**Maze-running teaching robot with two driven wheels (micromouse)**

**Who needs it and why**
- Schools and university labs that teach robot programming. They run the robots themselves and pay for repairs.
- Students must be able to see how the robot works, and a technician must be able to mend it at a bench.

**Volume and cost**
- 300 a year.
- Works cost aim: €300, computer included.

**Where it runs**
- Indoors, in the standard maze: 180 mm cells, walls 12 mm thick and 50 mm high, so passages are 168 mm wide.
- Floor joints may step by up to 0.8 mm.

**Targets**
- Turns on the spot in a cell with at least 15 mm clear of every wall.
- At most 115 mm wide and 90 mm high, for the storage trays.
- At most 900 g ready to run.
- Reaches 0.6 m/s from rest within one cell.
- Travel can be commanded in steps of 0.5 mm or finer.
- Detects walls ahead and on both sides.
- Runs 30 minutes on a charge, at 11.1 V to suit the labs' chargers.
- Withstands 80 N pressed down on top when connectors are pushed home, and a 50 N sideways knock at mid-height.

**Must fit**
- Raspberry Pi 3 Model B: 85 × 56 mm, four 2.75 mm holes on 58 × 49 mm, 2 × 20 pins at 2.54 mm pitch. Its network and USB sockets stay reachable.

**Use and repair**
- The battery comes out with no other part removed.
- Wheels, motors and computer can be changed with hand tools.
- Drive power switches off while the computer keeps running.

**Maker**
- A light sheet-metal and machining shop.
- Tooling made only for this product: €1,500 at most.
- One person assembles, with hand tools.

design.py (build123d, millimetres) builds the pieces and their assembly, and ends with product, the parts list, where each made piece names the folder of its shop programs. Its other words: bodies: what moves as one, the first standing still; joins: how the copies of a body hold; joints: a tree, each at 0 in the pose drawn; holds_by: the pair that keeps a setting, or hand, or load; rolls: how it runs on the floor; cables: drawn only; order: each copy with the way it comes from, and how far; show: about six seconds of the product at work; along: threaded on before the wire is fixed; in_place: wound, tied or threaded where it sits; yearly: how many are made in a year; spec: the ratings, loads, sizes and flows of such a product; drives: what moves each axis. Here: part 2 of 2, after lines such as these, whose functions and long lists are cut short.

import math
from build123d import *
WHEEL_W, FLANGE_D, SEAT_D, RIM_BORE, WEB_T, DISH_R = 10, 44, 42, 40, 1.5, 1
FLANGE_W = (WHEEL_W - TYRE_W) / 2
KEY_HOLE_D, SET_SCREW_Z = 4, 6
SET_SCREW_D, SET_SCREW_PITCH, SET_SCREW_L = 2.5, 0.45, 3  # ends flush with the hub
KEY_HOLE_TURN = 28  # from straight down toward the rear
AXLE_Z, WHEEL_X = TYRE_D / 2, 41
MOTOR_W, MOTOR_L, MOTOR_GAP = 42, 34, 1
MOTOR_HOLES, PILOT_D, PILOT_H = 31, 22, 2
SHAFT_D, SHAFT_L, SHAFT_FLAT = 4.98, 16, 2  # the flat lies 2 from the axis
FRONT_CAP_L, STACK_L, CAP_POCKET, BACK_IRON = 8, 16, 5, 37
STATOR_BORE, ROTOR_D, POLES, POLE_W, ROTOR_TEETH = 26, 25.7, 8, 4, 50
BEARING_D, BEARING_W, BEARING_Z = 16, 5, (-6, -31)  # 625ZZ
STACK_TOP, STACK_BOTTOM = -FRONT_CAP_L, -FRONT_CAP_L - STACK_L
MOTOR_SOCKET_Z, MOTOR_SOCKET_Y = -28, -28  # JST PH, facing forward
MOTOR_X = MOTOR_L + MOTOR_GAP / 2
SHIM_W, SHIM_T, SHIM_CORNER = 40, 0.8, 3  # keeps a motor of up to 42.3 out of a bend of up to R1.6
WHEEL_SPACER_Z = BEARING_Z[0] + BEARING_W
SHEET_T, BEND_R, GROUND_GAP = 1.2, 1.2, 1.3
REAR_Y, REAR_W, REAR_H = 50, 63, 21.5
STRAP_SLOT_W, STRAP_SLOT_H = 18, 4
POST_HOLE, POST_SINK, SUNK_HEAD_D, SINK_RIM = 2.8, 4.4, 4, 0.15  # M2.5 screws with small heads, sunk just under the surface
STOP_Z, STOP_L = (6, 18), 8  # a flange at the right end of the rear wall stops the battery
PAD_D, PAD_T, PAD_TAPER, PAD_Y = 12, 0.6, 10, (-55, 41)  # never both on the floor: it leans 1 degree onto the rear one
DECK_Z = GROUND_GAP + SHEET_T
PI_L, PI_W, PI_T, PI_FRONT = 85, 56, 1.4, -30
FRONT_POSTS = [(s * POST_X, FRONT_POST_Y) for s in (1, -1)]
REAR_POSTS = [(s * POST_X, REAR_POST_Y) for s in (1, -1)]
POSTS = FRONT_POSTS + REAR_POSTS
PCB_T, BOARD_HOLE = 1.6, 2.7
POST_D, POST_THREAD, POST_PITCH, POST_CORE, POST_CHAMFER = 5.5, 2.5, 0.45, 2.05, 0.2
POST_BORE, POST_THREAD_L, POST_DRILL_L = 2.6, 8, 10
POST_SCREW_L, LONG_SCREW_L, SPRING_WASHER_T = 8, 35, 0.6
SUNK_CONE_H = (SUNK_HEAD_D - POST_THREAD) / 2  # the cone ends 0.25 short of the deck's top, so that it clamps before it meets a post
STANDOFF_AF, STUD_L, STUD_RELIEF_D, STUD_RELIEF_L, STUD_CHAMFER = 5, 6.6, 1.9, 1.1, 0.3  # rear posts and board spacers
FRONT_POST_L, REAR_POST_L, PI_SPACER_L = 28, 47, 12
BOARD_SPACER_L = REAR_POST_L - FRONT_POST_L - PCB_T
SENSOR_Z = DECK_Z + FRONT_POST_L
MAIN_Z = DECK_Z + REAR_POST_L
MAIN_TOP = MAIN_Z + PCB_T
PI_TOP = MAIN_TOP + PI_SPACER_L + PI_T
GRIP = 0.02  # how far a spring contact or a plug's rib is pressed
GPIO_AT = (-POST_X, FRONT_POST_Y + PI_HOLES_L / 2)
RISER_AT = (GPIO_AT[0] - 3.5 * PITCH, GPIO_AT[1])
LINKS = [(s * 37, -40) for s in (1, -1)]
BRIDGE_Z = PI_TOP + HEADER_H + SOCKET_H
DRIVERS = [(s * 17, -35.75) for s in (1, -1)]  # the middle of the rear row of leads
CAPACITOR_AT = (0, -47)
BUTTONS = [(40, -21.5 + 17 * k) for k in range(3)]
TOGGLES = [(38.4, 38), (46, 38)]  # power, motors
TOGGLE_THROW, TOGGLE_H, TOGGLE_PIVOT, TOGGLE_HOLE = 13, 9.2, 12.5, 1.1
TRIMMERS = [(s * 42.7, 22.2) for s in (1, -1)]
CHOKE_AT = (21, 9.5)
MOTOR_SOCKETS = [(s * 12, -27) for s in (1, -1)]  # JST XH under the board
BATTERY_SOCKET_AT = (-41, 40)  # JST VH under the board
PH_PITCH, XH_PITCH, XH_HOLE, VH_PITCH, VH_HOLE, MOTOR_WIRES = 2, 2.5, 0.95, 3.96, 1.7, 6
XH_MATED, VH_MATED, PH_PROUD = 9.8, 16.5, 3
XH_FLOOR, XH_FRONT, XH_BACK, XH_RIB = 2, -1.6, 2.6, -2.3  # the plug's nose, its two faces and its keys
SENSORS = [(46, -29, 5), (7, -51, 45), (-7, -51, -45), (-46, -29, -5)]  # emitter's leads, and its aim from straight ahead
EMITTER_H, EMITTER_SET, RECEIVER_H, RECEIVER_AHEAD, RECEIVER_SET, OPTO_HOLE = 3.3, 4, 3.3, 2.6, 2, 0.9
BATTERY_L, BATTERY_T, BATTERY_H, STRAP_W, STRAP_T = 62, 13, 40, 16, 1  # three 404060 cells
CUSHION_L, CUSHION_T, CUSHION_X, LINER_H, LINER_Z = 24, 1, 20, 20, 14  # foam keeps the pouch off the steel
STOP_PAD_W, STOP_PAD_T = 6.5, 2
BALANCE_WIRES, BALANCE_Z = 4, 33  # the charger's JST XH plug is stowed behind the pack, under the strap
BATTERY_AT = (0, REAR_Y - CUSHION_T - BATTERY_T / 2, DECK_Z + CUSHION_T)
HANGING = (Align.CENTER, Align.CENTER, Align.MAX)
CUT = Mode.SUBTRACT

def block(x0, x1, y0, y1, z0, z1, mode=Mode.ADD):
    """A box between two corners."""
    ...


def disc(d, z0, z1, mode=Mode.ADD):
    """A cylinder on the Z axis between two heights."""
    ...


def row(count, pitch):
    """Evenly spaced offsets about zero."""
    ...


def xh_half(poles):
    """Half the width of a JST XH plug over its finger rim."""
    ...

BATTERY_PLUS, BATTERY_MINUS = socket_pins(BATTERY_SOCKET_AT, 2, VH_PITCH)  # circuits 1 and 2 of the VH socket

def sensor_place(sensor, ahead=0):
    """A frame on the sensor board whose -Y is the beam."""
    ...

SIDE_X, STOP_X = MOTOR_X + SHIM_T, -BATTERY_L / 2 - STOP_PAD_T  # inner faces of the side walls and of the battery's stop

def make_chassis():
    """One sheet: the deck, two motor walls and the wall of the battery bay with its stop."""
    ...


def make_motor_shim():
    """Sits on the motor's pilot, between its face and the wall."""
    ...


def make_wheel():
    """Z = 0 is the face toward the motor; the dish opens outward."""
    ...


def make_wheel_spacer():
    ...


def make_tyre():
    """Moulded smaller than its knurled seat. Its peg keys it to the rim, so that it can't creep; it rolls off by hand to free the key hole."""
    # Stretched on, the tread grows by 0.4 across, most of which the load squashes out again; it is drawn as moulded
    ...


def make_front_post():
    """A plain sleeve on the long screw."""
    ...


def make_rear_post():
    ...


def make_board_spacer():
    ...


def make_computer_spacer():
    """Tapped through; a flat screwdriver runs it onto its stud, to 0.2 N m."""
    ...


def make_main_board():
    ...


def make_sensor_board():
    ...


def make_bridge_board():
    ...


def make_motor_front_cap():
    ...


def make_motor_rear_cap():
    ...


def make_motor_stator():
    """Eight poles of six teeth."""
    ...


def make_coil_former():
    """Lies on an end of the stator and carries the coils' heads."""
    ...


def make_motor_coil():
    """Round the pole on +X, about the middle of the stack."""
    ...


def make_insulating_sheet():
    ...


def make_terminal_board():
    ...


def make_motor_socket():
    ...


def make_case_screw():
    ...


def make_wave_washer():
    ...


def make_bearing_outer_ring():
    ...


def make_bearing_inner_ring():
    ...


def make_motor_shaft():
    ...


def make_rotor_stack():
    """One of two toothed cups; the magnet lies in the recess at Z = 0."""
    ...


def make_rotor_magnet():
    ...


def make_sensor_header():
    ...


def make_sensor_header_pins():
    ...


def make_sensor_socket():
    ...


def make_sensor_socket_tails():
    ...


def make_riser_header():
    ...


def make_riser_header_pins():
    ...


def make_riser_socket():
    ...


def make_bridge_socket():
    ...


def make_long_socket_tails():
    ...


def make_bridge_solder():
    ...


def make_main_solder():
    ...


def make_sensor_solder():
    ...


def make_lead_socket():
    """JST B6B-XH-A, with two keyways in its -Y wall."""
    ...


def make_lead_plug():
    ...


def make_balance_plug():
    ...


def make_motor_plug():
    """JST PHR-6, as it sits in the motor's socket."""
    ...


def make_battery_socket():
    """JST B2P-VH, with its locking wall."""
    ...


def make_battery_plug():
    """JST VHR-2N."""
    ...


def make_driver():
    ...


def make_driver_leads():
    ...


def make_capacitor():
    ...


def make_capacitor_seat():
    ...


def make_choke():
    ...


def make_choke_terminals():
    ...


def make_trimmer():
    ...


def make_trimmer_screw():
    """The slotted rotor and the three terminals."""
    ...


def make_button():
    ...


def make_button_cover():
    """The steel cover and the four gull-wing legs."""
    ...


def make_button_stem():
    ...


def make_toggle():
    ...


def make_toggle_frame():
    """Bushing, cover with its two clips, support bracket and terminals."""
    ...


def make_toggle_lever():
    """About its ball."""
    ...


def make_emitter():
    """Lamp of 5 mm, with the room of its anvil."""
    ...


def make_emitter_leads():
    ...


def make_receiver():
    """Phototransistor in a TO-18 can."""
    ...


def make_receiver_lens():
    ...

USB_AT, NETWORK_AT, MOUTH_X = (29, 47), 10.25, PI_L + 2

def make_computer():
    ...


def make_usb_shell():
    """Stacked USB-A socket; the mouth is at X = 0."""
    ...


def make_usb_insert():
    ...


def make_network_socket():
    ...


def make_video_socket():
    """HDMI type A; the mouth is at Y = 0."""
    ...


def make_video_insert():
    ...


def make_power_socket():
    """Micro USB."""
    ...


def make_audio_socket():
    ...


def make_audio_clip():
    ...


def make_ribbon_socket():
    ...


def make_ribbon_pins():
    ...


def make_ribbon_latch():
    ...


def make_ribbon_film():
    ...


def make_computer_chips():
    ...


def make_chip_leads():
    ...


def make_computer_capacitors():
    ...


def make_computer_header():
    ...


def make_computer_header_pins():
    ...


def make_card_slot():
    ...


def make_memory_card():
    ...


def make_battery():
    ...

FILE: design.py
def make_battery_strap():
    """A loop round the battery, the rear wall and the balance plug."""
    half, slot_top, plug_z = BATTERY_T / 2, STRAP_SLOT_H - SHEET_T - CUSHION_T, BALANCE_Z - BATTERY_AT[2]
    wall_back, plug_back = half + CUSHION_T + SHEET_T, half + XH_BACK + GRIP - XH_RIB
    over_plug = [(plug_back, plug_z + s * xh_half(BALANCE_WIRES)) for s in (-1, 1)]
    inside = [(-half, 0), (wall_back, 0), (wall_back, slot_top), *over_plug, (half, BATTERY_H), (-half, BATTERY_H)]
    with BuildPart() as strap:
        with BuildSketch(Plane.YZ):
            loop = Polygon(*inside, align=None)
            offset(amount=STRAP_T)
            add(loop, mode=CUT)
        extrude(amount=STRAP_W / 2, both=True)
    return strap.part


def foam_pad(length, width, thickness=CUSHION_T):
    with BuildPart() as pad:
        with BuildSketch():
            RectangleRounded(length, width, 1)
        extrude(amount=thickness)
    return pad.part


def make_battery_cushion():
    return foam_pad(CUSHION_L, BATTERY_T)


def make_battery_liner():
    return foam_pad(REAR_W, LINER_H)


def make_battery_stop_pad():
    return foam_pad(STOP_Z[1] - STOP_Z[0], STOP_PAD_W, STOP_PAD_T)


def make_glide_pad():
    """Tapered over its whole thickness, so that it has no rim to hook a floor seam."""
    with BuildPart() as pad:
        Cone(PAD_D / 2 - PAD_T / math.tan(math.radians(PAD_TAPER)), PAD_D / 2, PAD_T, align=HANGING)
    return pad.part


def cross_recess(top, width, depth):
    with PolarLocations(0, 2, angular_range=180):
        block(-width / 2, width / 2, -0.3, 0.3, top - depth, top, CUT)


def pan_screw(d, length, head_d, head_h):
    """ISO 7045."""
    with BuildPart() as screw:
        disc(head_d, 0, head_h)
        fillet(screw.edges().group_by(Axis.Z)[-1], head_h / 2)
        disc(d, -length, 0)
        chamfer(screw.edges().group_by(Axis.Z)[0], 0.3)
        cross_recess(head_h, d, head_h * 0.6)
    return screw.part


def set_screw(d, length, key):
    """ISO 4026."""
    with BuildPart() as screw:
        disc(d, -length, 0)
        chamfer(screw.edges().group_by(Axis.Z)[0], 0.3)
        with BuildSketch():
            RegularPolygon(key / 2, 6, major_radius=False)
        extrude(amount=-1.2, mode=CUT)
    return screw.part


def make_motor_screw():
    return pan_screw(3, 6, 5.6, 2.4)


def make_computer_screw():
    """With a captive spring washer, which follows the spacer's creep; Z = 0 is under the washer."""
    plain = pan_screw(POST_THREAD, POST_SCREW_L, 5, 2.1)
    with BuildPart() as screw:
        add(Pos(0, 0, SPRING_WASHER_T) * plain)
        disc(4.8, 0, SPRING_WASHER_T)
    return screw.part


def make_set_screw():
    return set_screw(SET_SCREW_D, SET_SCREW_L, 1.3)


def sunk_screw(length):
    """M2.5 with a small countersunk head; Z = 0 is the top of the cone."""
    with BuildPart() as screw:
        disc(POST_THREAD, SINK_RIM - length, 0)
        chamfer(screw.edges().group_by(Axis.Z)[0], 0.3)
        Cone(POST_THREAD / 2, SUNK_HEAD_D / 2, SUNK_CONE_H, align=HANGING)
        disc(SUNK_HEAD_D, 0, SINK_RIM)
        cross_recess(SINK_RIM, 2.2, 1)
    return screw.part


def make_post_screw():
    return sunk_screw(POST_SCREW_L)


def make_long_post_screw():
    return sunk_screw(LONG_SCREW_L)


# ======== Where things sit ========
FLIP = Rot(0, 180, 0)
MOTORS = [Pos(s * MOTOR_X, 0, AXLE_Z) * Rot(0, s * 90, 0) for s in (1, -1)]
ROTORS = [motor * Rot(0, 0, turn) for motor, turn in zip(MOTORS, (KEY_HOLE_TURN, 180 - KEY_HOLE_TURN))]
WHEELS = [rotor * Pos(0, 0, WHEEL_X - MOTOR_X) for rotor in ROTORS]
MOTOR_CORNERS = [(s * MOTOR_HOLES / 2, t * MOTOR_HOLES / 2) for s in (1, -1) for t in (1, -1)]
STACK_MIDDLE = Pos(0, 0, STACK_TOP - STACK_L / 2)
COMPUTER = Pos(PI_W / 2, PI_FRONT, PI_TOP) * Rot(0, 0, 90)
RIBBONS = [COMPUTER * Pos(4, PI_W / 2), COMPUTER * Pos(45, 11.5)]
EMITTERS = [Pos(0, 0, SENSOR_Z + PCB_T) * sensor_place(s) for s in SENSORS]
RECEIVERS = [Pos(0, 0, SENSOR_Z) * sensor_place(s, RECEIVER_AHEAD) * FLIP for s in SENSORS]
BALANCE_Y = BATTERY_AT[1] + BATTERY_T / 2 + XH_BACK + GRIP
BALANCE_PLUG = Pos((XH_FLOOR + XH_MATED) / 2, BALANCE_Y, BALANCE_Z) * Rot(0, -90, 0) * Rot(0, 0, 180)


def in_countersink(at):
    return Pos(*at, GROUND_GAP + (POST_SINK - SUNK_HEAD_D) / 2) * FLIP


def on_main(at):
    return Pos(*at, MAIN_TOP)


def under_main(at):
    return Pos(*at, MAIN_Z) * FLIP


def under_bridge(at):
    return Pos(*at, BRIDGE_Z) * FLIP


def copies(make, places):
    piece = make()
    return [place * piece for place in places]


if __name__ == "__main__":
    assembly = Compound(children=[
        Pos(0, 0, GROUND_GAP) * make_chassis(),  # Chassis-1
        *copies(make_glide_pad, [Pos(0, y, GROUND_GAP) for y in PAD_Y]),  # Glide pad
        *copies(make_front_post, [Pos(*at, DECK_Z) for at in FRONT_POSTS]),  # Front post
        *copies(make_rear_post, [Pos(*at, DECK_Z) for at in REAR_POSTS]),  # Rear post
        *copies(make_long_post_screw, map(in_countersink, FRONT_POSTS)),  # Long post screw
        *copies(make_post_screw, map(in_countersink, REAR_POSTS)),  # Post screw
        *copies(make_board_spacer, [Pos(*at, SENSOR_Z + PCB_T) for at in FRONT_POSTS]),  # Board spacer
        *copies(make_computer_spacer, [on_main(at) for at in POSTS]),  # Computer spacer
        *copies(make_computer_screw, [Pos(*at, PI_TOP) for at in POSTS]),  # Computer screw

        *copies(make_motor_front_cap, MOTORS),  # Motor front cap
        *copies(make_motor_stator, MOTORS),  # Motor stator
        *copies(make_motor_rear_cap, MOTORS),  # Motor rear cap
        *copies(make_coil_former, [m * end for m in MOTORS for end in (Pos(0, 0, STACK_TOP), Pos(0, 0, STACK_BOTTOM) * FLIP)]),  # Coil former
        *copies(make_motor_coil, [m * STACK_MIDDLE * Rot(0, 0, k * 360 / POLES) for m in MOTORS for k in range(POLES)]),  # Motor coil
        *copies(make_insulating_sheet, [m * Pos(0, 0, STACK_BOTTOM - 4) for m in MOTORS]),  # Insulating sheet
        *copies(make_terminal_board, MOTORS),  # Terminal board
        *copies(make_motor_socket, MOTORS),  # Motor socket
        *copies(make_case_screw, [m * Pos(*at, 2.5 - MOTOR_L) * FLIP for m in MOTORS for at in MOTOR_CORNERS]),  # Case screw
        *copies(make_wave_washer, [m * Pos(0, 0, BEARING_Z[1]) for m in MOTORS]),  # Wave washer
        *copies(make_bearing_outer_ring, [m * Pos(0, 0, z) for m in MOTORS for z in BEARING_Z]),  # Bearing outer ring
        *copies(make_bearing_inner_ring, [r * Pos(0, 0, z) for r in ROTORS for z in BEARING_Z]),  # Bearing inner ring
        *copies(make_motor_shaft, ROTORS),  # Motor shaft
        *copies(make_rotor_stack, [r * STACK_MIDDLE * end for r in ROTORS for end in (Pos(), FLIP * Rot(0, 0, 180 / ROTOR_TEETH))]),  # Rotor stack
        *copies(make_rotor_magnet, [r * STACK_MIDDLE for r in ROTORS]),  # Rotor magnet
        *copies(make_motor_shim, MOTORS),  # Motor shim
        *copies(make_motor_screw, [m * Pos(*at, SHIM_T + SHEET_T) for m in MOTORS for at in MOTOR_CORNERS]),  # Motor screw
        *copies(make_motor_plug, MOTORS),  # Motor plug
        *copies(make_wheel_spacer, [r * Pos(0, 0, WHEEL_SPACER_Z) for r in ROTORS]),  # Wheel spacer
        *copies(make_wheel, WHEELS),  # Wheel
        *copies(make_tyre, [w * Pos(0, 0, FLANGE_W) for w in WHEELS]),  # Tyre
        *copies(make_set_screw, [w * Pos(SHAFT_FLAT + SET_SCREW_L, 0, SET_SCREW_Z) * Rot(0, 90, 0) for w in WHEELS]),  # Set screw

        Pos(0, 0, SENSOR_Z) * make_sensor_board(),  # Sensor board-1
        *copies(make_emitter, EMITTERS),  # Emitter
        *copies(make_emitter_leads, EMITTERS),  # Emitter leads
        *copies(make_receiver, RECEIVERS),  # Receiver
        *copies(make_receiver_lens, RECEIVERS),  # Receiver lens
        *copies(make_sensor_header, [Pos(*at, SENSOR_Z + PCB_T) for at in LINKS]),  # Sensor header
        *copies(make_sensor_header_pins, [Pos(*at, SENSOR_Z + PCB_T) for at in LINKS]),  # Sensor header pins
        Pos(0, 0, SENSOR_Z + PCB_T) * make_sensor_solder(),  # Sensor solder-1

        Pos(0, 0, MAIN_Z) * make_main_board(),  # Main board-1
        *copies(make_driver, map(on_main, DRIVERS)),  # Driver
        *copies(make_driver_leads, map(on_main, DRIVERS)),  # Driver leads
        on_main(CAPACITOR_AT) * make_capacitor(),  # Capacitor-1
        on_main(CAPACITOR_AT) * make_capacitor_seat(),  # Capacitor seat-1
        on_main(CHOKE_AT) * make_choke(),  # Choke-1
        on_main(CHOKE_AT) * make_choke_terminals(),  # Choke terminals-1
        *copies(make_trimmer, map(on_main, TRIMMERS)),  # Trimmer
        *copies(make_trimmer_screw, map(on_main, TRIMMERS)),  # Trimmer screw
        *copies(make_button, map(on_main, BUTTONS)),  # Button
        *copies(make_button_cover, map(on_main, BUTTONS)),  # Button cover
        *copies(make_button_stem, map(on_main, BUTTONS)),  # Button stem
        *copies(make_toggle, map(on_main, TOGGLES)),  # Toggle
        *copies(make_toggle_frame, map(on_main, TOGGLES)),  # Toggle frame
        *copies(make_toggle_lever, [on_main(at) * Pos(0, 0, TOGGLE_PIVOT) * Rot(TOGGLE_THROW, 0, 0) for at in TOGGLES]),  # Toggle lever
        on_main(RISER_AT) * make_riser_socket(),  # Riser socket-1
        on_main(RISER_AT) * make_long_socket_tails(),  # Riser socket tails-1
        *copies(make_sensor_socket, map(under_main, LINKS)),  # Sensor socket
        *copies(make_sensor_socket_tails, map(under_main, LINKS)),  # Sensor socket tails
        *copies(make_lead_socket, map(under_main, MOTOR_SOCKETS)),  # Lead socket
        *copies(make_lead_plug, map(under_main, MOTOR_SOCKETS)),  # Lead plug
        under_main(BATTERY_SOCKET_AT) * make_battery_socket(),  # Battery socket-1
        under_main(BATTERY_SOCKET_AT) * make_battery_plug(),  # Battery plug-1
        Pos(0, 0, MAIN_TOP) * make_main_solder(),  # Main solder-1
        *copies(make_battery_cushion, [Pos(s * CUSHION_X, BATTERY_AT[1], DECK_Z) for s in (1, -1)]),  # Battery cushion
        Pos(0, REAR_Y, LINER_Z) * Rot(90, 0, 0) * make_battery_liner(),  # Battery liner-1
        Pos(STOP_X, REAR_Y - STOP_L + STOP_PAD_W / 2, GROUND_GAP + sum(STOP_Z) / 2) * Rot(0, 90, 0) * make_battery_stop_pad(),  # Battery stop pad-1
        Pos(*BATTERY_AT) * make_battery(),  # Battery-1
        BALANCE_PLUG * make_balance_plug(),  # Balance plug-1
        Pos(*BATTERY_AT) * make_battery_strap(),  # Battery strap-1

        COMPUTER * make_computer(),  # Computer-1
        *copies(make_usb_shell, [COMPUTER * Pos(MOUTH_X, y) for y in USB_AT]),  # USB shell
        *copies(make_usb_insert, [COMPUTER * Pos(MOUTH_X, y) for y in USB_AT]),  # USB insert
        COMPUTER * Pos(MOUTH_X, NETWORK_AT) * make_network_socket(),  # Network socket-1
        COMPUTER * Pos(32, -1.4) * make_video_socket(),  # Video socket-1
        COMPUTER * Pos(32, -1.4) * make_video_insert(),  # Video insert-1
        COMPUTER * Pos(10.6, -1) * make_power_socket(),  # Power socket-1
        COMPUTER * Pos(53.5, 0) * make_audio_socket(),  # Audio socket-1
        COMPUTER * Pos(53.5, 0) * make_audio_clip(),  # Audio clip-1
        *copies(make_ribbon_socket, RIBBONS),  # Ribbon socket
        *copies(make_ribbon_pins, RIBBONS),  # Ribbon pins
        *copies(make_ribbon_latch, RIBBONS),  # Ribbon latch
        *copies(make_ribbon_film, RIBBONS),  # Ribbon film
        COMPUTER * make_computer_chips(),  # Computer chips-1
        COMPUTER * make_chip_leads(),  # Chip leads-1
        COMPUTER * make_computer_capacitors(),  # Computer capacitors-1
        Pos(*GPIO_AT, PI_TOP) * make_computer_header(),  # Computer header-1
        Pos(*GPIO_AT, PI_TOP) * make_computer_header_pins(),  # Computer header pins-1
        COMPUTER * Pos(0, PI_W / 2, -PI_T) * make_card_slot(),  # Card slot-1
        COMPUTER * Pos(0, PI_W / 2, -PI_T) * make_memory_card(),  # Memory card-1

        Pos(0, 0, BRIDGE_Z) * make_bridge_board(),  # Bridge board-1
        under_bridge(GPIO_AT) * make_bridge_socket(),  # Bridge socket-1
        under_bridge(GPIO_AT) * make_long_socket_tails(),  # Bridge socket tails-1
        under_bridge(RISER_AT) * make_riser_header(),  # Riser header-1
        under_bridge(RISER_AT) * make_riser_header_pins(),  # Riser header pins-1
        Pos(0, 0, BRIDGE_Z + PCB_T) * make_bridge_solder(),  # Bridge solder-1
    ])


# ======== The product ========
def unit(name, parts):
    """The parts of one bought unit: {piece: (finish, grams)}."""
    return {piece: {"bought": name, "finish": finish, "grams": grams} for piece, (finish, grams) in parts.items()}


def named(piece, *numbers):
    return [f"{piece}-{n}" for n in numbers]


def of_unit(counts, k=0):
    """The copies of the k-th unit, from the number of each part in one unit."""
    return [f"{piece}-{k * count + n + 1}" for piece, count in counts.items() for n in range(count)]


def each(parts, k=0):
    return of_unit(dict.fromkeys(parts, 1), k)


BLACK, WHITE, STEEL, TIN = "black plastic", "white plastic", "stainless steel", "tin"
STEPPER = unit("NEMA 17 unipolar stepper motor 42 x 34, 1.8 deg, 0.95 A a phase, 4.7 ohm, 6.6 mH, 0.26 N m", {
    "Motor front cap": ("aluminium", 21), "Motor stator": ("blackened steel", 72), "Motor rear cap": ("aluminium", 22),
    "Coil former": (WHITE, 1), "Motor coil": ("copper", 3.5), "Insulating sheet": (WHITE, 0.2), "Terminal board": ("#1f8a4c plastic", 0.4),
    "Motor socket": (WHITE, 0.6), "Case screw": ("zinc steel", 1.7), "Wave washer": ("blackened steel", 0.2), "Bearing outer ring": ("steel", 3.6),
    "Bearing inner ring": ("steel", 1.3), "Motor shaft": ("steel", 10), "Rotor stack": ("steel", 21), "Rotor magnet": ("nickel", 5)})
STEPPER["Motor front cap"]["threads"] = [{"male": False, "d": 3, "pitch": 0.5, "from": [x, y, 0], "to": [x, y, -4.8]} for x, y in MOTOR_CORNERS]
STATOR_PARTS = {"Motor front cap": 1, "Motor stator": 1, "Motor rear cap": 1, "Coil former": 2, "Motor coil": POLES, "Insulating sheet": 1,
                "Terminal board": 1, "Motor socket": 1, "Case screw": 4, "Wave washer": 1, "Bearing outer ring": 2}
ROTOR_PARTS = {"Motor shaft": 1, "Rotor stack": 2, "Rotor magnet": 1, "Bearing inner ring": 2}
PI = unit("Raspberry Pi 3 Model B computer, 5 V 2.5 A", {
    "Computer": ("#1f8a4c plastic", 17), "USB shell": (STEEL, 3), "USB insert": (BLACK, 2), "Network socket": (STEEL, 6),
    "Video socket": (STEEL, 1.5), "Video insert": (BLACK, 0.3), "Power socket": (STEEL, 0.3), "Audio socket": (BLACK, 0.7), "Audio clip": (STEEL, 0.1),
    "Ribbon socket": ("#ece8d8 plastic", 0.4), "Ribbon pins": (TIN, 0.02), "Ribbon latch": (BLACK, 0.1), "Ribbon film": ("#e0c030 plastic", 0.02),
    "Computer chips": ("#2c2c2c plastic", 2), "Chip leads": (TIN, 0.04), "Computer capacitors": ("#c8a078 plastic", 0.4),
    "Computer header": (BLACK, 1), "Computer header pins": ("gold", 1.5), "Card slot": (STEEL, 0.4)})
PI_PARTS = {piece: 2 if piece.startswith(("USB", "Ribbon")) else 1 for piece in PI}
EMITTER = unit("red LED 5 mm, clear, 2 V 50 mA", {"Emitter": ("clear", 0.2), "Emitter leads": (TIN, 0.1)})
RECEIVER = unit("phototransistor ST-1KL3A, TO-18", {"Receiver": ("nickel", 0.4), "Receiver lens": ("#7a5424 plastic", 0.05)})
SENSOR_HEADER = unit("pin header 2 x 4, 2.54 mm", {"Sensor header": (BLACK, 0.2), "Sensor header pins": ("gold", 0.4)})
SENSOR_SOCKET = unit("pin socket 2 x 4, 2.54 mm, 11 high", {"Sensor socket": (BLACK, 0.7), "Sensor socket tails": (TIN, 0.12)})
RISER_HEADER = unit("long pin header 2 x 20, 2.54 mm", {"Riser header": (BLACK, 1), "Riser header pins": ("nickel", 3)})
RISER_SOCKET = unit("pin socket 2 x 20, 2.54 mm, 11 high", {"Riser socket": (BLACK, 3.5), "Riser socket tails": (TIN, 0.6)})
BRIDGE_SOCKET = unit("pin socket 2 x 20, 2.54 mm, 8.5 high", {"Bridge socket": (BLACK, 2.7), "Bridge socket tails": (TIN, 0.6)})
DRIVER = unit("SLA7070MRT unipolar stepper driver, 10 to 44 V 1 A", {"Driver": ("#303032 plastic", 2.5), "Driver leads": (TIN, 3.5)})
CAPACITOR = unit("electrolytic capacitor 330 uF 35 V, 10 x 10", {"Capacitor": ("aluminium", 1.1), "Capacitor seat": (BLACK, 0.2)})
CHOKE = unit("shielded power inductor 15 uH 4 A, 12 x 13", {"Choke": ("#34363c plastic", 2.6), "Choke terminals": (TIN, 0.02)})
TRIMMER = unit("trimmer potentiometer 1 k, 4.5 square", {"Trimmer": ("#e4dcc8 plastic", 0.1), "Trimmer screw": (TIN, 0.04)})
BUTTON = unit("tactile switch 6 x 6 x 5", {"Button": (BLACK, 0.15), "Button cover": (STEEL, 0.1), "Button stem": ("#f0ead2 plastic", 0.03)})
TOGGLE = unit("subminiature toggle switch with detent, 28 V 3 A", {"Toggle": ("#c01820 plastic", 0.7), "Toggle frame": ("nickel", 1.3), "Toggle lever": ("chrome", 0.5)})


def thread(male, start, end):
    """M2.5 on the Z axis."""
    return {"male": male, "d": POST_THREAD, "pitch": POST_PITCH, "from": [0, 0, start], "to": [0, 0, end]}


def standoff_threads(length):
    return [thread(False, 0, POST_THREAD_L), thread(True, length + STUD_L, length + STUD_RELIEF_L)]


def made(piece, material, finish, **more):
    return {piece: {"folder": piece.lower().replace(" ", "_"), "material": material, "finish": finish, **more}}


def sunk_screw_entry(length, grams):
    return {"bought": f"countersunk cross-recess screw with small low head, 4 across and 0.9 high, 2.5 x {length}", "finish": STEEL, "material": "stainless steel 304",
            "grams": grams, "threads": [thread(True, -SUNK_CONE_H, SINK_RIM - length)]}


def motor_wire(side, k):
    """One of a motor's six wires: out of its plug, round a loop over the deck, and up through the sensor board's notch."""
    n = k - (MOTOR_WIRES - 1) / 2
    way = [  # the middle of the bundle, the step from wire to wire, the heading
        ((MOTOR_X + MOTOR_SOCKET_Z, MOTOR_SOCKET_Y - PH_PROUD, AXLE_Z), (0, 0, PH_PITCH), (0, -1, 0)),
        ((6.5, -43.5, 18), (-0.5, -1.3, 0.4), (0.1, -0.2, -1)),
        ((14, -42.5, 10), (0, -1.1, -0.8), (1, 0.25, 0)),
        ((21, -37.5, 17.5), (1.1, -0.8, 0), (0, 0.4, 1)),
        ((14.5, -31, 29), (1.4, 0, 0), (-0.35, 0.45, 1)),
        ((*MOTOR_SOCKETS[0], MAIN_Z - XH_MATED), (XH_PITCH, 0, 0), (0, 0, 1))]
    lifts = (0, 1.5, 3.5, 1.5, 0, 0) if side < 0 else (0,) * len(way)  # the right loop hangs higher
    points = [(Vector(middle) + Vector(step) * n + Vector(0, 0, lift), Vector(heading)) for (middle, step, heading), lift in zip(way, lifts)]
    return [["frame", [side * p.X, p.Y, p.Z], [side * d.X, d.Y, d.Z]] for p, d in points]


def battery_wire(pin, z):
    # From the right end of the pack, ahead of the stop, round a bow that lets the plug be drawn, and up to its pin
    x, y = pin
    return [["frame", [-BATTERY_L / 2, REAR_Y - STOP_L - 3, z], [-1, 0, 0]],
            ["frame", [x + 1, y - 5, z + 6], [-0.3, -0.2, 1]],
            ["frame", [x, y, MAIN_Z - VH_MATED], [0, 0, 1]]]


def balance_wire(z):
    # From the right end of the pack round its corner and along its back
    end, bow = -BATTERY_L / 2, 4
    return [["frame", [end, BALANCE_Y - 2 * bow, z], [-1, 0, 0]],
            ["frame", [end - bow, BALANCE_Y - bow, z], [0, 1, 0]],
            ["frame", [end, BALANCE_Y, z], [1, 0, 0]],
            ["frame", [(XH_FLOOR - XH_MATED) / 2, BALANCE_Y, z], [1, 0, 0]]]


UP, DOWN = [0, 0, 1], [0, 0, -1]
SIDES = [("left wheel", 1), ("right wheel", -1)]
WIRE_COLOURS = {1: ("orange", "white", "black", "blue", "red", "yellow"), -1: ("black", "orange", "white", "yellow", "red", "blue")}  # from the inside of each loop
CELL = 180  # of a maze
SWITCHES = ["power switch", "motor switch"]


def put(names, way, travel):
    return {"put": names, "from": way, "travel": travel}


def drive_steps(k, side):
    """The set screw is first run in until it stands in the bore: the wheel then goes on only with the shaft's flat under it, and is tightened on its spacer."""
    out, key, motor, wheel = [side, 0, 0], math.radians(KEY_HOLE_TURN), f"motor {k + 1}", f"wheel {k + 1}"
    return [{"group": motor, "steps": [{"put": of_unit({**STATOR_PARTS, **ROTOR_PARTS}, k)}, put(each(["Motor shim"], k), out, 20)]},
            put([f"@{motor}"], UP, 50),
            put(of_unit({"Motor screw": 4}, k), out, 15),
            put(each(["Wheel spacer"], k), out, 20),
            {"group": wheel, "steps": [{"put": each(["Wheel"], k)}, put(each(["Set screw"], k), [0, math.sin(key), -math.cos(key)], 25)]},
            put([f"@{wheel}"], out, 15),
            put(each(["Tyre"], k), out, 15)]


product = {
    "name": "Raspberry Pi Mouse maze robot",
    "yearly": 300,
    "pieces": {
        **made("Chassis", "stainless steel 304", STEEL),
        **made("Motor shim", "aluminium 5052-H32", "aluminium"),
        **made("Wheel", "aluminium 6061-T6", "aluminium"),
        **made("Wheel spacer", "aluminium 6061-T6", "aluminium"),
        **made("Tyre", "rubber NR", "black rubber"),
        **made("Front post", "acetal (POM)", WHITE),
        **made("Rear post", "aluminium 6061-T6", "aluminium", threads=standoff_threads(REAR_POST_L)),
        **made("Board spacer", "aluminium 6061-T6", "aluminium", threads=standoff_threads(BOARD_SPACER_L)),
        **made("Computer spacer", "acetal (POM)", WHITE, threads=[thread(False, 0, PI_SPACER_L)]),
        **made("Main board", "FR4", BLACK), **made("Sensor board", "FR4", BLACK), **made("Bridge board", "FR4", BLACK),
        **STEPPER, **PI, **EMITTER, **RECEIVER, **SENSOR_HEADER, **SENSOR_SOCKET, **RISER_HEADER, **RISER_SOCKET, **BRIDGE_SOCKET,
        **DRIVER, **CAPACITOR, **CHOKE, **TRIMMER, **BUTTON, **TOGGLE,
        "Main solder": {"bought": "lead-free solder SAC305", "finish": TIN, "grams": 0.13},
        "Sensor solder": {"bought": "lead-free solder SAC305", "finish": TIN, "grams": 0.07},
        "Bridge solder": {"bought": "lead-free solder SAC305", "finish": TIN, "grams": 0.65},
        "Memory card": {"bought": "microSD card", "finish": BLACK, "grams": 0.3},
        "Lead socket": {"bought": "JST B6B-XH-A socket, 3 A", "finish": WHITE, "grams": 0.7},
        "Lead plug": {"bought": "JST XHP-6 plug, 3 A", "finish": WHITE, "grams": 0.8},
        "Motor plug": {"bought": "JST PHR-6 plug, 2 A", "finish": WHITE, "grams": 0.5},
        "Battery socket": {"bought": "JST B2P-VH socket, 10 A", "finish": WHITE, "grams": 0.6},
        "Battery plug": {"bought": "JST VHR-2N plug, 10 A", "finish": WHITE, "grams": 0.9},
        "Balance plug": {"bought": "JST XHP-4 plug, 3 A", "finish": WHITE, "grams": 0.5},
        # The pack's own protection circuit reads its thermistor; it is charged off the robot, by both its leads, on a 3S balance charger
        "Battery": {"bought": "LiPo battery pack 3S 11.1 V 1000 mAh 5C with protection circuit, thermistor and balance lead", "finish": "#55564e plastic", "grams": 70},
        "Battery strap": {"bought": "non-slip hook-and-loop strap 16 x 150", "material": "fabric", "finish": "black fabric", "grams": 1.5},
        "Battery cushion": {"bought": "self-adhesive foam pad 24 x 13 x 1", "material": "foam", "finish": "black foam", "grams": 0.05},
        "Battery liner": {"bought": "self-adhesive foam pad 63 x 20 x 1", "material": "foam", "finish": "black foam", "grams": 0.2},
        "Battery stop pad": {"bought": "self-adhesive foam pad 12 x 6.5 x 2", "material": "foam", "finish": "black foam", "grams": 0.03},
        "Glide pad": {"bought": "self-adhesive tapered nylon glide 12 x 0.6", "material": "PA6", "finish": WHITE, "grams": 0.05},
        "Motor screw": {"bought": "ISO7045 M3x6"},  # fitted with threadlocker
        "Set screw": {"bought": "ISO4026 M2.5x3"},  # fitted with threadlocker
        "Computer screw": {"bought": "pan head cross-recess screw with captive spring washer, 2.5 x 8", "finish": STEEL, "material": "stainless steel 304", "grams": 0.55,
                           "threads": [thread(True, 0, SPRING_WASHER_T - POST_SCREW_L)]},  # 0.1 N m
        "Post screw": sunk_screw_entry(POST_SCREW_L, 0.3),  # 0.4 N m, fitted with threadlocker
        "Long post screw": sunk_screw_entry(LONG_SCREW_L, 1.2),  # 0.12 N m, which the sleeve bears for good; fitted with threadlocker
    },
    "bodies": {
        "frame": ["Chassis-1"],
        **{name: of_unit({**ROTOR_PARTS, "Wheel spacer": 1, "Wheel": 1, "Tyre": 1, "Set screw": 1}, k) for k, (name, _) in enumerate(SIDES)},
        **{name: each(["Toggle lever"], k) for k, name in enumerate(SWITCHES)},
    },

    "joins": [
        *[[f"Tyre-{n}", f"Wheel-{n}", "press"] for n in (1, 2)],
        *[[pad, "Chassis-1", "glue"] for pad in of_unit({"Glide pad": 2, "Battery cushion": 2, "Battery liner": 1, "Battery stop pad": 1})],
        *[[part, "Sensor board-1", "solder"] for part in of_unit({"Emitter leads": 4, "Receiver": 4, "Sensor header pins": 2, "Sensor solder": 1})],
        *[[part, "Main board-1", "solder"] for part in of_unit({"Driver leads": 2, "Capacitor seat": 1, "Choke terminals": 1, "Trimmer screw": 2,
                                                                "Button cover": 3, "Toggle frame": 2, "Riser socket tails": 1, "Sensor socket tails": 2,
                                                                "Lead socket": 2, "Battery socket": 1, "Main solder": 1})],
        *[[part, "Bridge board-1", "solder"] for part in ("Bridge socket tails-1", "Riser header pins-1", "Bridge solder-1")],
        ["Bridge socket-1", "Computer header pins-1", "press"],
        ["Riser socket-1", "Riser header pins-1", "press"],
        *[[f"{socket}-1", f"{socket} tails-1", "press"] for socket in ("Bridge socket", "Riser socket")],  # barbed into their housings
        *[[f"Sensor socket-{n}", f"Sensor header pins-{n}", "press"] for n in (1, 2)],
        *[[f"{a}-{n}", f"{b}-{n}", "press"] for a, b in (("Lead plug", "Lead socket"), ("Motor plug", "Motor socket")) for n in (1, 2)],
        ["Memory card-1", "Card slot-1", "press"],
        ["Battery plug-1", "Battery socket-1", "snap"],
        *[["Battery strap-1", held, "tie"] for held in ("Battery-1", "Chassis-1")],
    ],
    # The buttons' 0.25 stroke and the trimmers' turn lie inside their units and have no joints
    "joints": [
        *[{"name": name, "type": "hinge", "on": "frame", "moves": name, "at": [side * (WHEEL_X + WHEEL_W / 2), 0, AXLE_Z], "axis": [1, 0, 0]} for name, side in SIDES],
        *[{"name": name, "type": "hinge", "on": "frame", "moves": name, "at": [*at, MAIN_TOP + TOGGLE_PIVOT], "axis": [-1, 0, 0],
           "range": [0, 2 * TOGGLE_THROW], "holds_by": each(["Toggle lever", "Toggle frame"], k)} for k, (name, at) in enumerate(zip(SWITCHES, TOGGLES))],
    ],
    # Direct drive, 400 half steps a turn, 2000 steps a second at most. In half steps the motor holds 0.71 of its two-phase torque;
    # at full speed on 10 V it still pulls 0.15 N m, and the tyre slips at 0.08.
    "drives": [{"joint": name, "by": each(["Motor stator", "Motor shaft"], k), "rated": 0.14, "peak": 0.18, "speed": 1800, "brake": False} for k, (name, _) in enumerate(SIDES)],
    "rolls": {"along": [0, -1, 0], "wheels": [[name, f"Tyre-{k + 1}"] for k, (name, _) in enumerate(SIDES)]},
    # Rails:   battery 11.1 V, 1.4 A running, 2.8 A peak, by the red and black leads and the VH plug to the 3 A fuse, the polarity guard and the power toggle.
    #          motor rail 11.1 V, 1.6 A, from the motor toggle, which is the stop switch, through a soft start (0.9 A for 4 ms) to both drivers and the centre taps.
    #          5 V, 3 A, from the step-down converter to the emitters, the buzzer and, over the bridge, the computer.
    #          A diode before the converter keeps the computer's own USB supply off the battery and motor rails.
    #          3.3 V, 0.1 A, from the regulator to the drivers' logic, the analogue converter, the buttons and the pulse counters.
    # Motors:  each from its SLA7070MRT (1 A) by six AWG 24 wires, XH plug to PH plug, chopped to 0.95 A a phase; asleep until the computer drives its enable line.
    # Sensors, by the two 2 x 4 headers to the computer's outputs and the analogue converter.
    "cables": [
        *[{"d": 1.3, "finish": f"{colour} plastic", "through": motor_wire(side, k)}
          for side, colours in WIRE_COLOURS.items() for k, colour in enumerate(colours)],
        {"d": 1.8, "finish": "red plastic", "through": battery_wire(BATTERY_PLUS, 11)},
        {"d": 1.8, "finish": "black plastic", "through": battery_wire(BATTERY_MINUS, 14)},
        *[{"d": 1.2, "finish": f"{colour} plastic", "through": balance_wire(BALANCE_Z + z)}
          for colour, z in zip(("black", "blue", "yellow", "red"), row(BALANCE_WIRES, XH_PITCH))],
    ],
    "order": [
        {"put": ["Chassis-1"]},
        put(named("Glide pad", 1, 2), DOWN, 10),
        put(named("Battery cushion", 1, 2), UP, 10),
        put(["Battery liner-1"], [0, -1, 0], 10),
        put(["Battery stop pad-1"], [1, 0, 0], 10),
        *[step for k, (_, side) in enumerate(SIDES) for step in drive_steps(k, side)],
        {"group": "sensors", "steps": [
            {"put": ["Sensor board-1"]},
            *[put(each(RECEIVER, k), DOWN, 10) for k in range(4)],
            put(["Sensor solder-1"], UP, 5),
            *[put(each(EMITTER, k), UP, 10) for k in range(4)],
            *[put(each(SENSOR_HEADER, k), UP, 10) for k in range(2)]]},
        {"group": "controller", "steps": [
            {"put": ["Main board-1"]},
            *[put(each(parts), UP, 10) for parts in (CAPACITOR, CHOKE)],
            *[put(each(BUTTON, k), UP, 10) for k in range(3)],
            *[put(each(parts, k), UP, 10) for parts in (TRIMMER, DRIVER, TOGGLE) for k in range(2)],
            put(each(RISER_SOCKET), UP, 10),
            *[put(each(SENSOR_SOCKET, k), DOWN, 10) for k in range(2)],
            put(of_unit({"Lead socket": 2, "Battery socket": 1}), DOWN, 10),
            put(["Main solder-1"], UP, 5),
            # The motor leads go into the main board while its underside lies open; their other ends hang free, through the sensor board's open notch
            put(named("Lead plug", 1, 2), DOWN, 12),
            put(of_unit({"Board spacer": 2, "Rear post": 2}), DOWN, 12),
            put(of_unit({"Computer spacer": 4}), UP, 25),
            put(["@sensors"], DOWN, 30)]},
        put(["@controller"], UP, 50),
        put(named("Post screw", 1, 2), DOWN, 15),
        put(named("Front post", 1, 2), [0, -1, 0], 40),
        put(named("Long post screw", 1, 2), DOWN, 40),
        # The leads' free ends are plugged from the front, between the deck and the sensor board
        {"put": named("Motor plug", 1, 2), "path": [[0, -5.5, 0], [0, 0, -8], [0, -35, 0]]},
        {"group": "computer", "steps": [{"put": of_unit(PI_PARTS)}, put(["Memory card-1"], [0, -1, 0], 20)]},
        put(["@computer"], UP, 25),
        put(of_unit({"Computer screw": 4}), UP, 20),
        {"group": "bridge", "steps": [
            {"put": ["Bridge board-1"]},
            put(each(BRIDGE_SOCKET), DOWN, 10),
            put(each(RISER_HEADER), DOWN, 10),
            put(["Bridge solder-1"], UP, 5)]},
        put(["@bridge"], UP, 30),
        # The pack slides in from the left up to its stop, with nothing else taken off
        put(["Battery-1"], [1, 0, 0], 90),
        put(["Balance plug-1"], [0, 1, 0], 15),
        {"put": ["Battery strap-1"], "in_place": "tied"},
        put(["Battery plug-1"], DOWN, 12),
    ],
    "show": [
        {"move": {"power switch": 2 * TOGGLE_THROW}, "seconds": 0.4},
        {"move": {"motor switch": 2 * TOGGLE_THROW}, "seconds": 0.4},
        {"light": True, "seconds": 0.4},
        {"move": {"roll": CELL}, "seconds": 2.4},
        {"move": {"roll": 0}, "seconds": 2.4},
    ],
    "spec": {"size": [130, 100, 83], "grams": 740, "volts": 11.1, "mates": [["Chassis-1", "NEMA 17"]],
             # A hand that presses the bridge home, and a knock on the side of the stack
             "loads": [{"on": "Bridge board-1", "newtons": 80, "way": DOWN}, {"on": "Main board-1", "newtons": 50, "way": [1, 0, 0]}]},
}
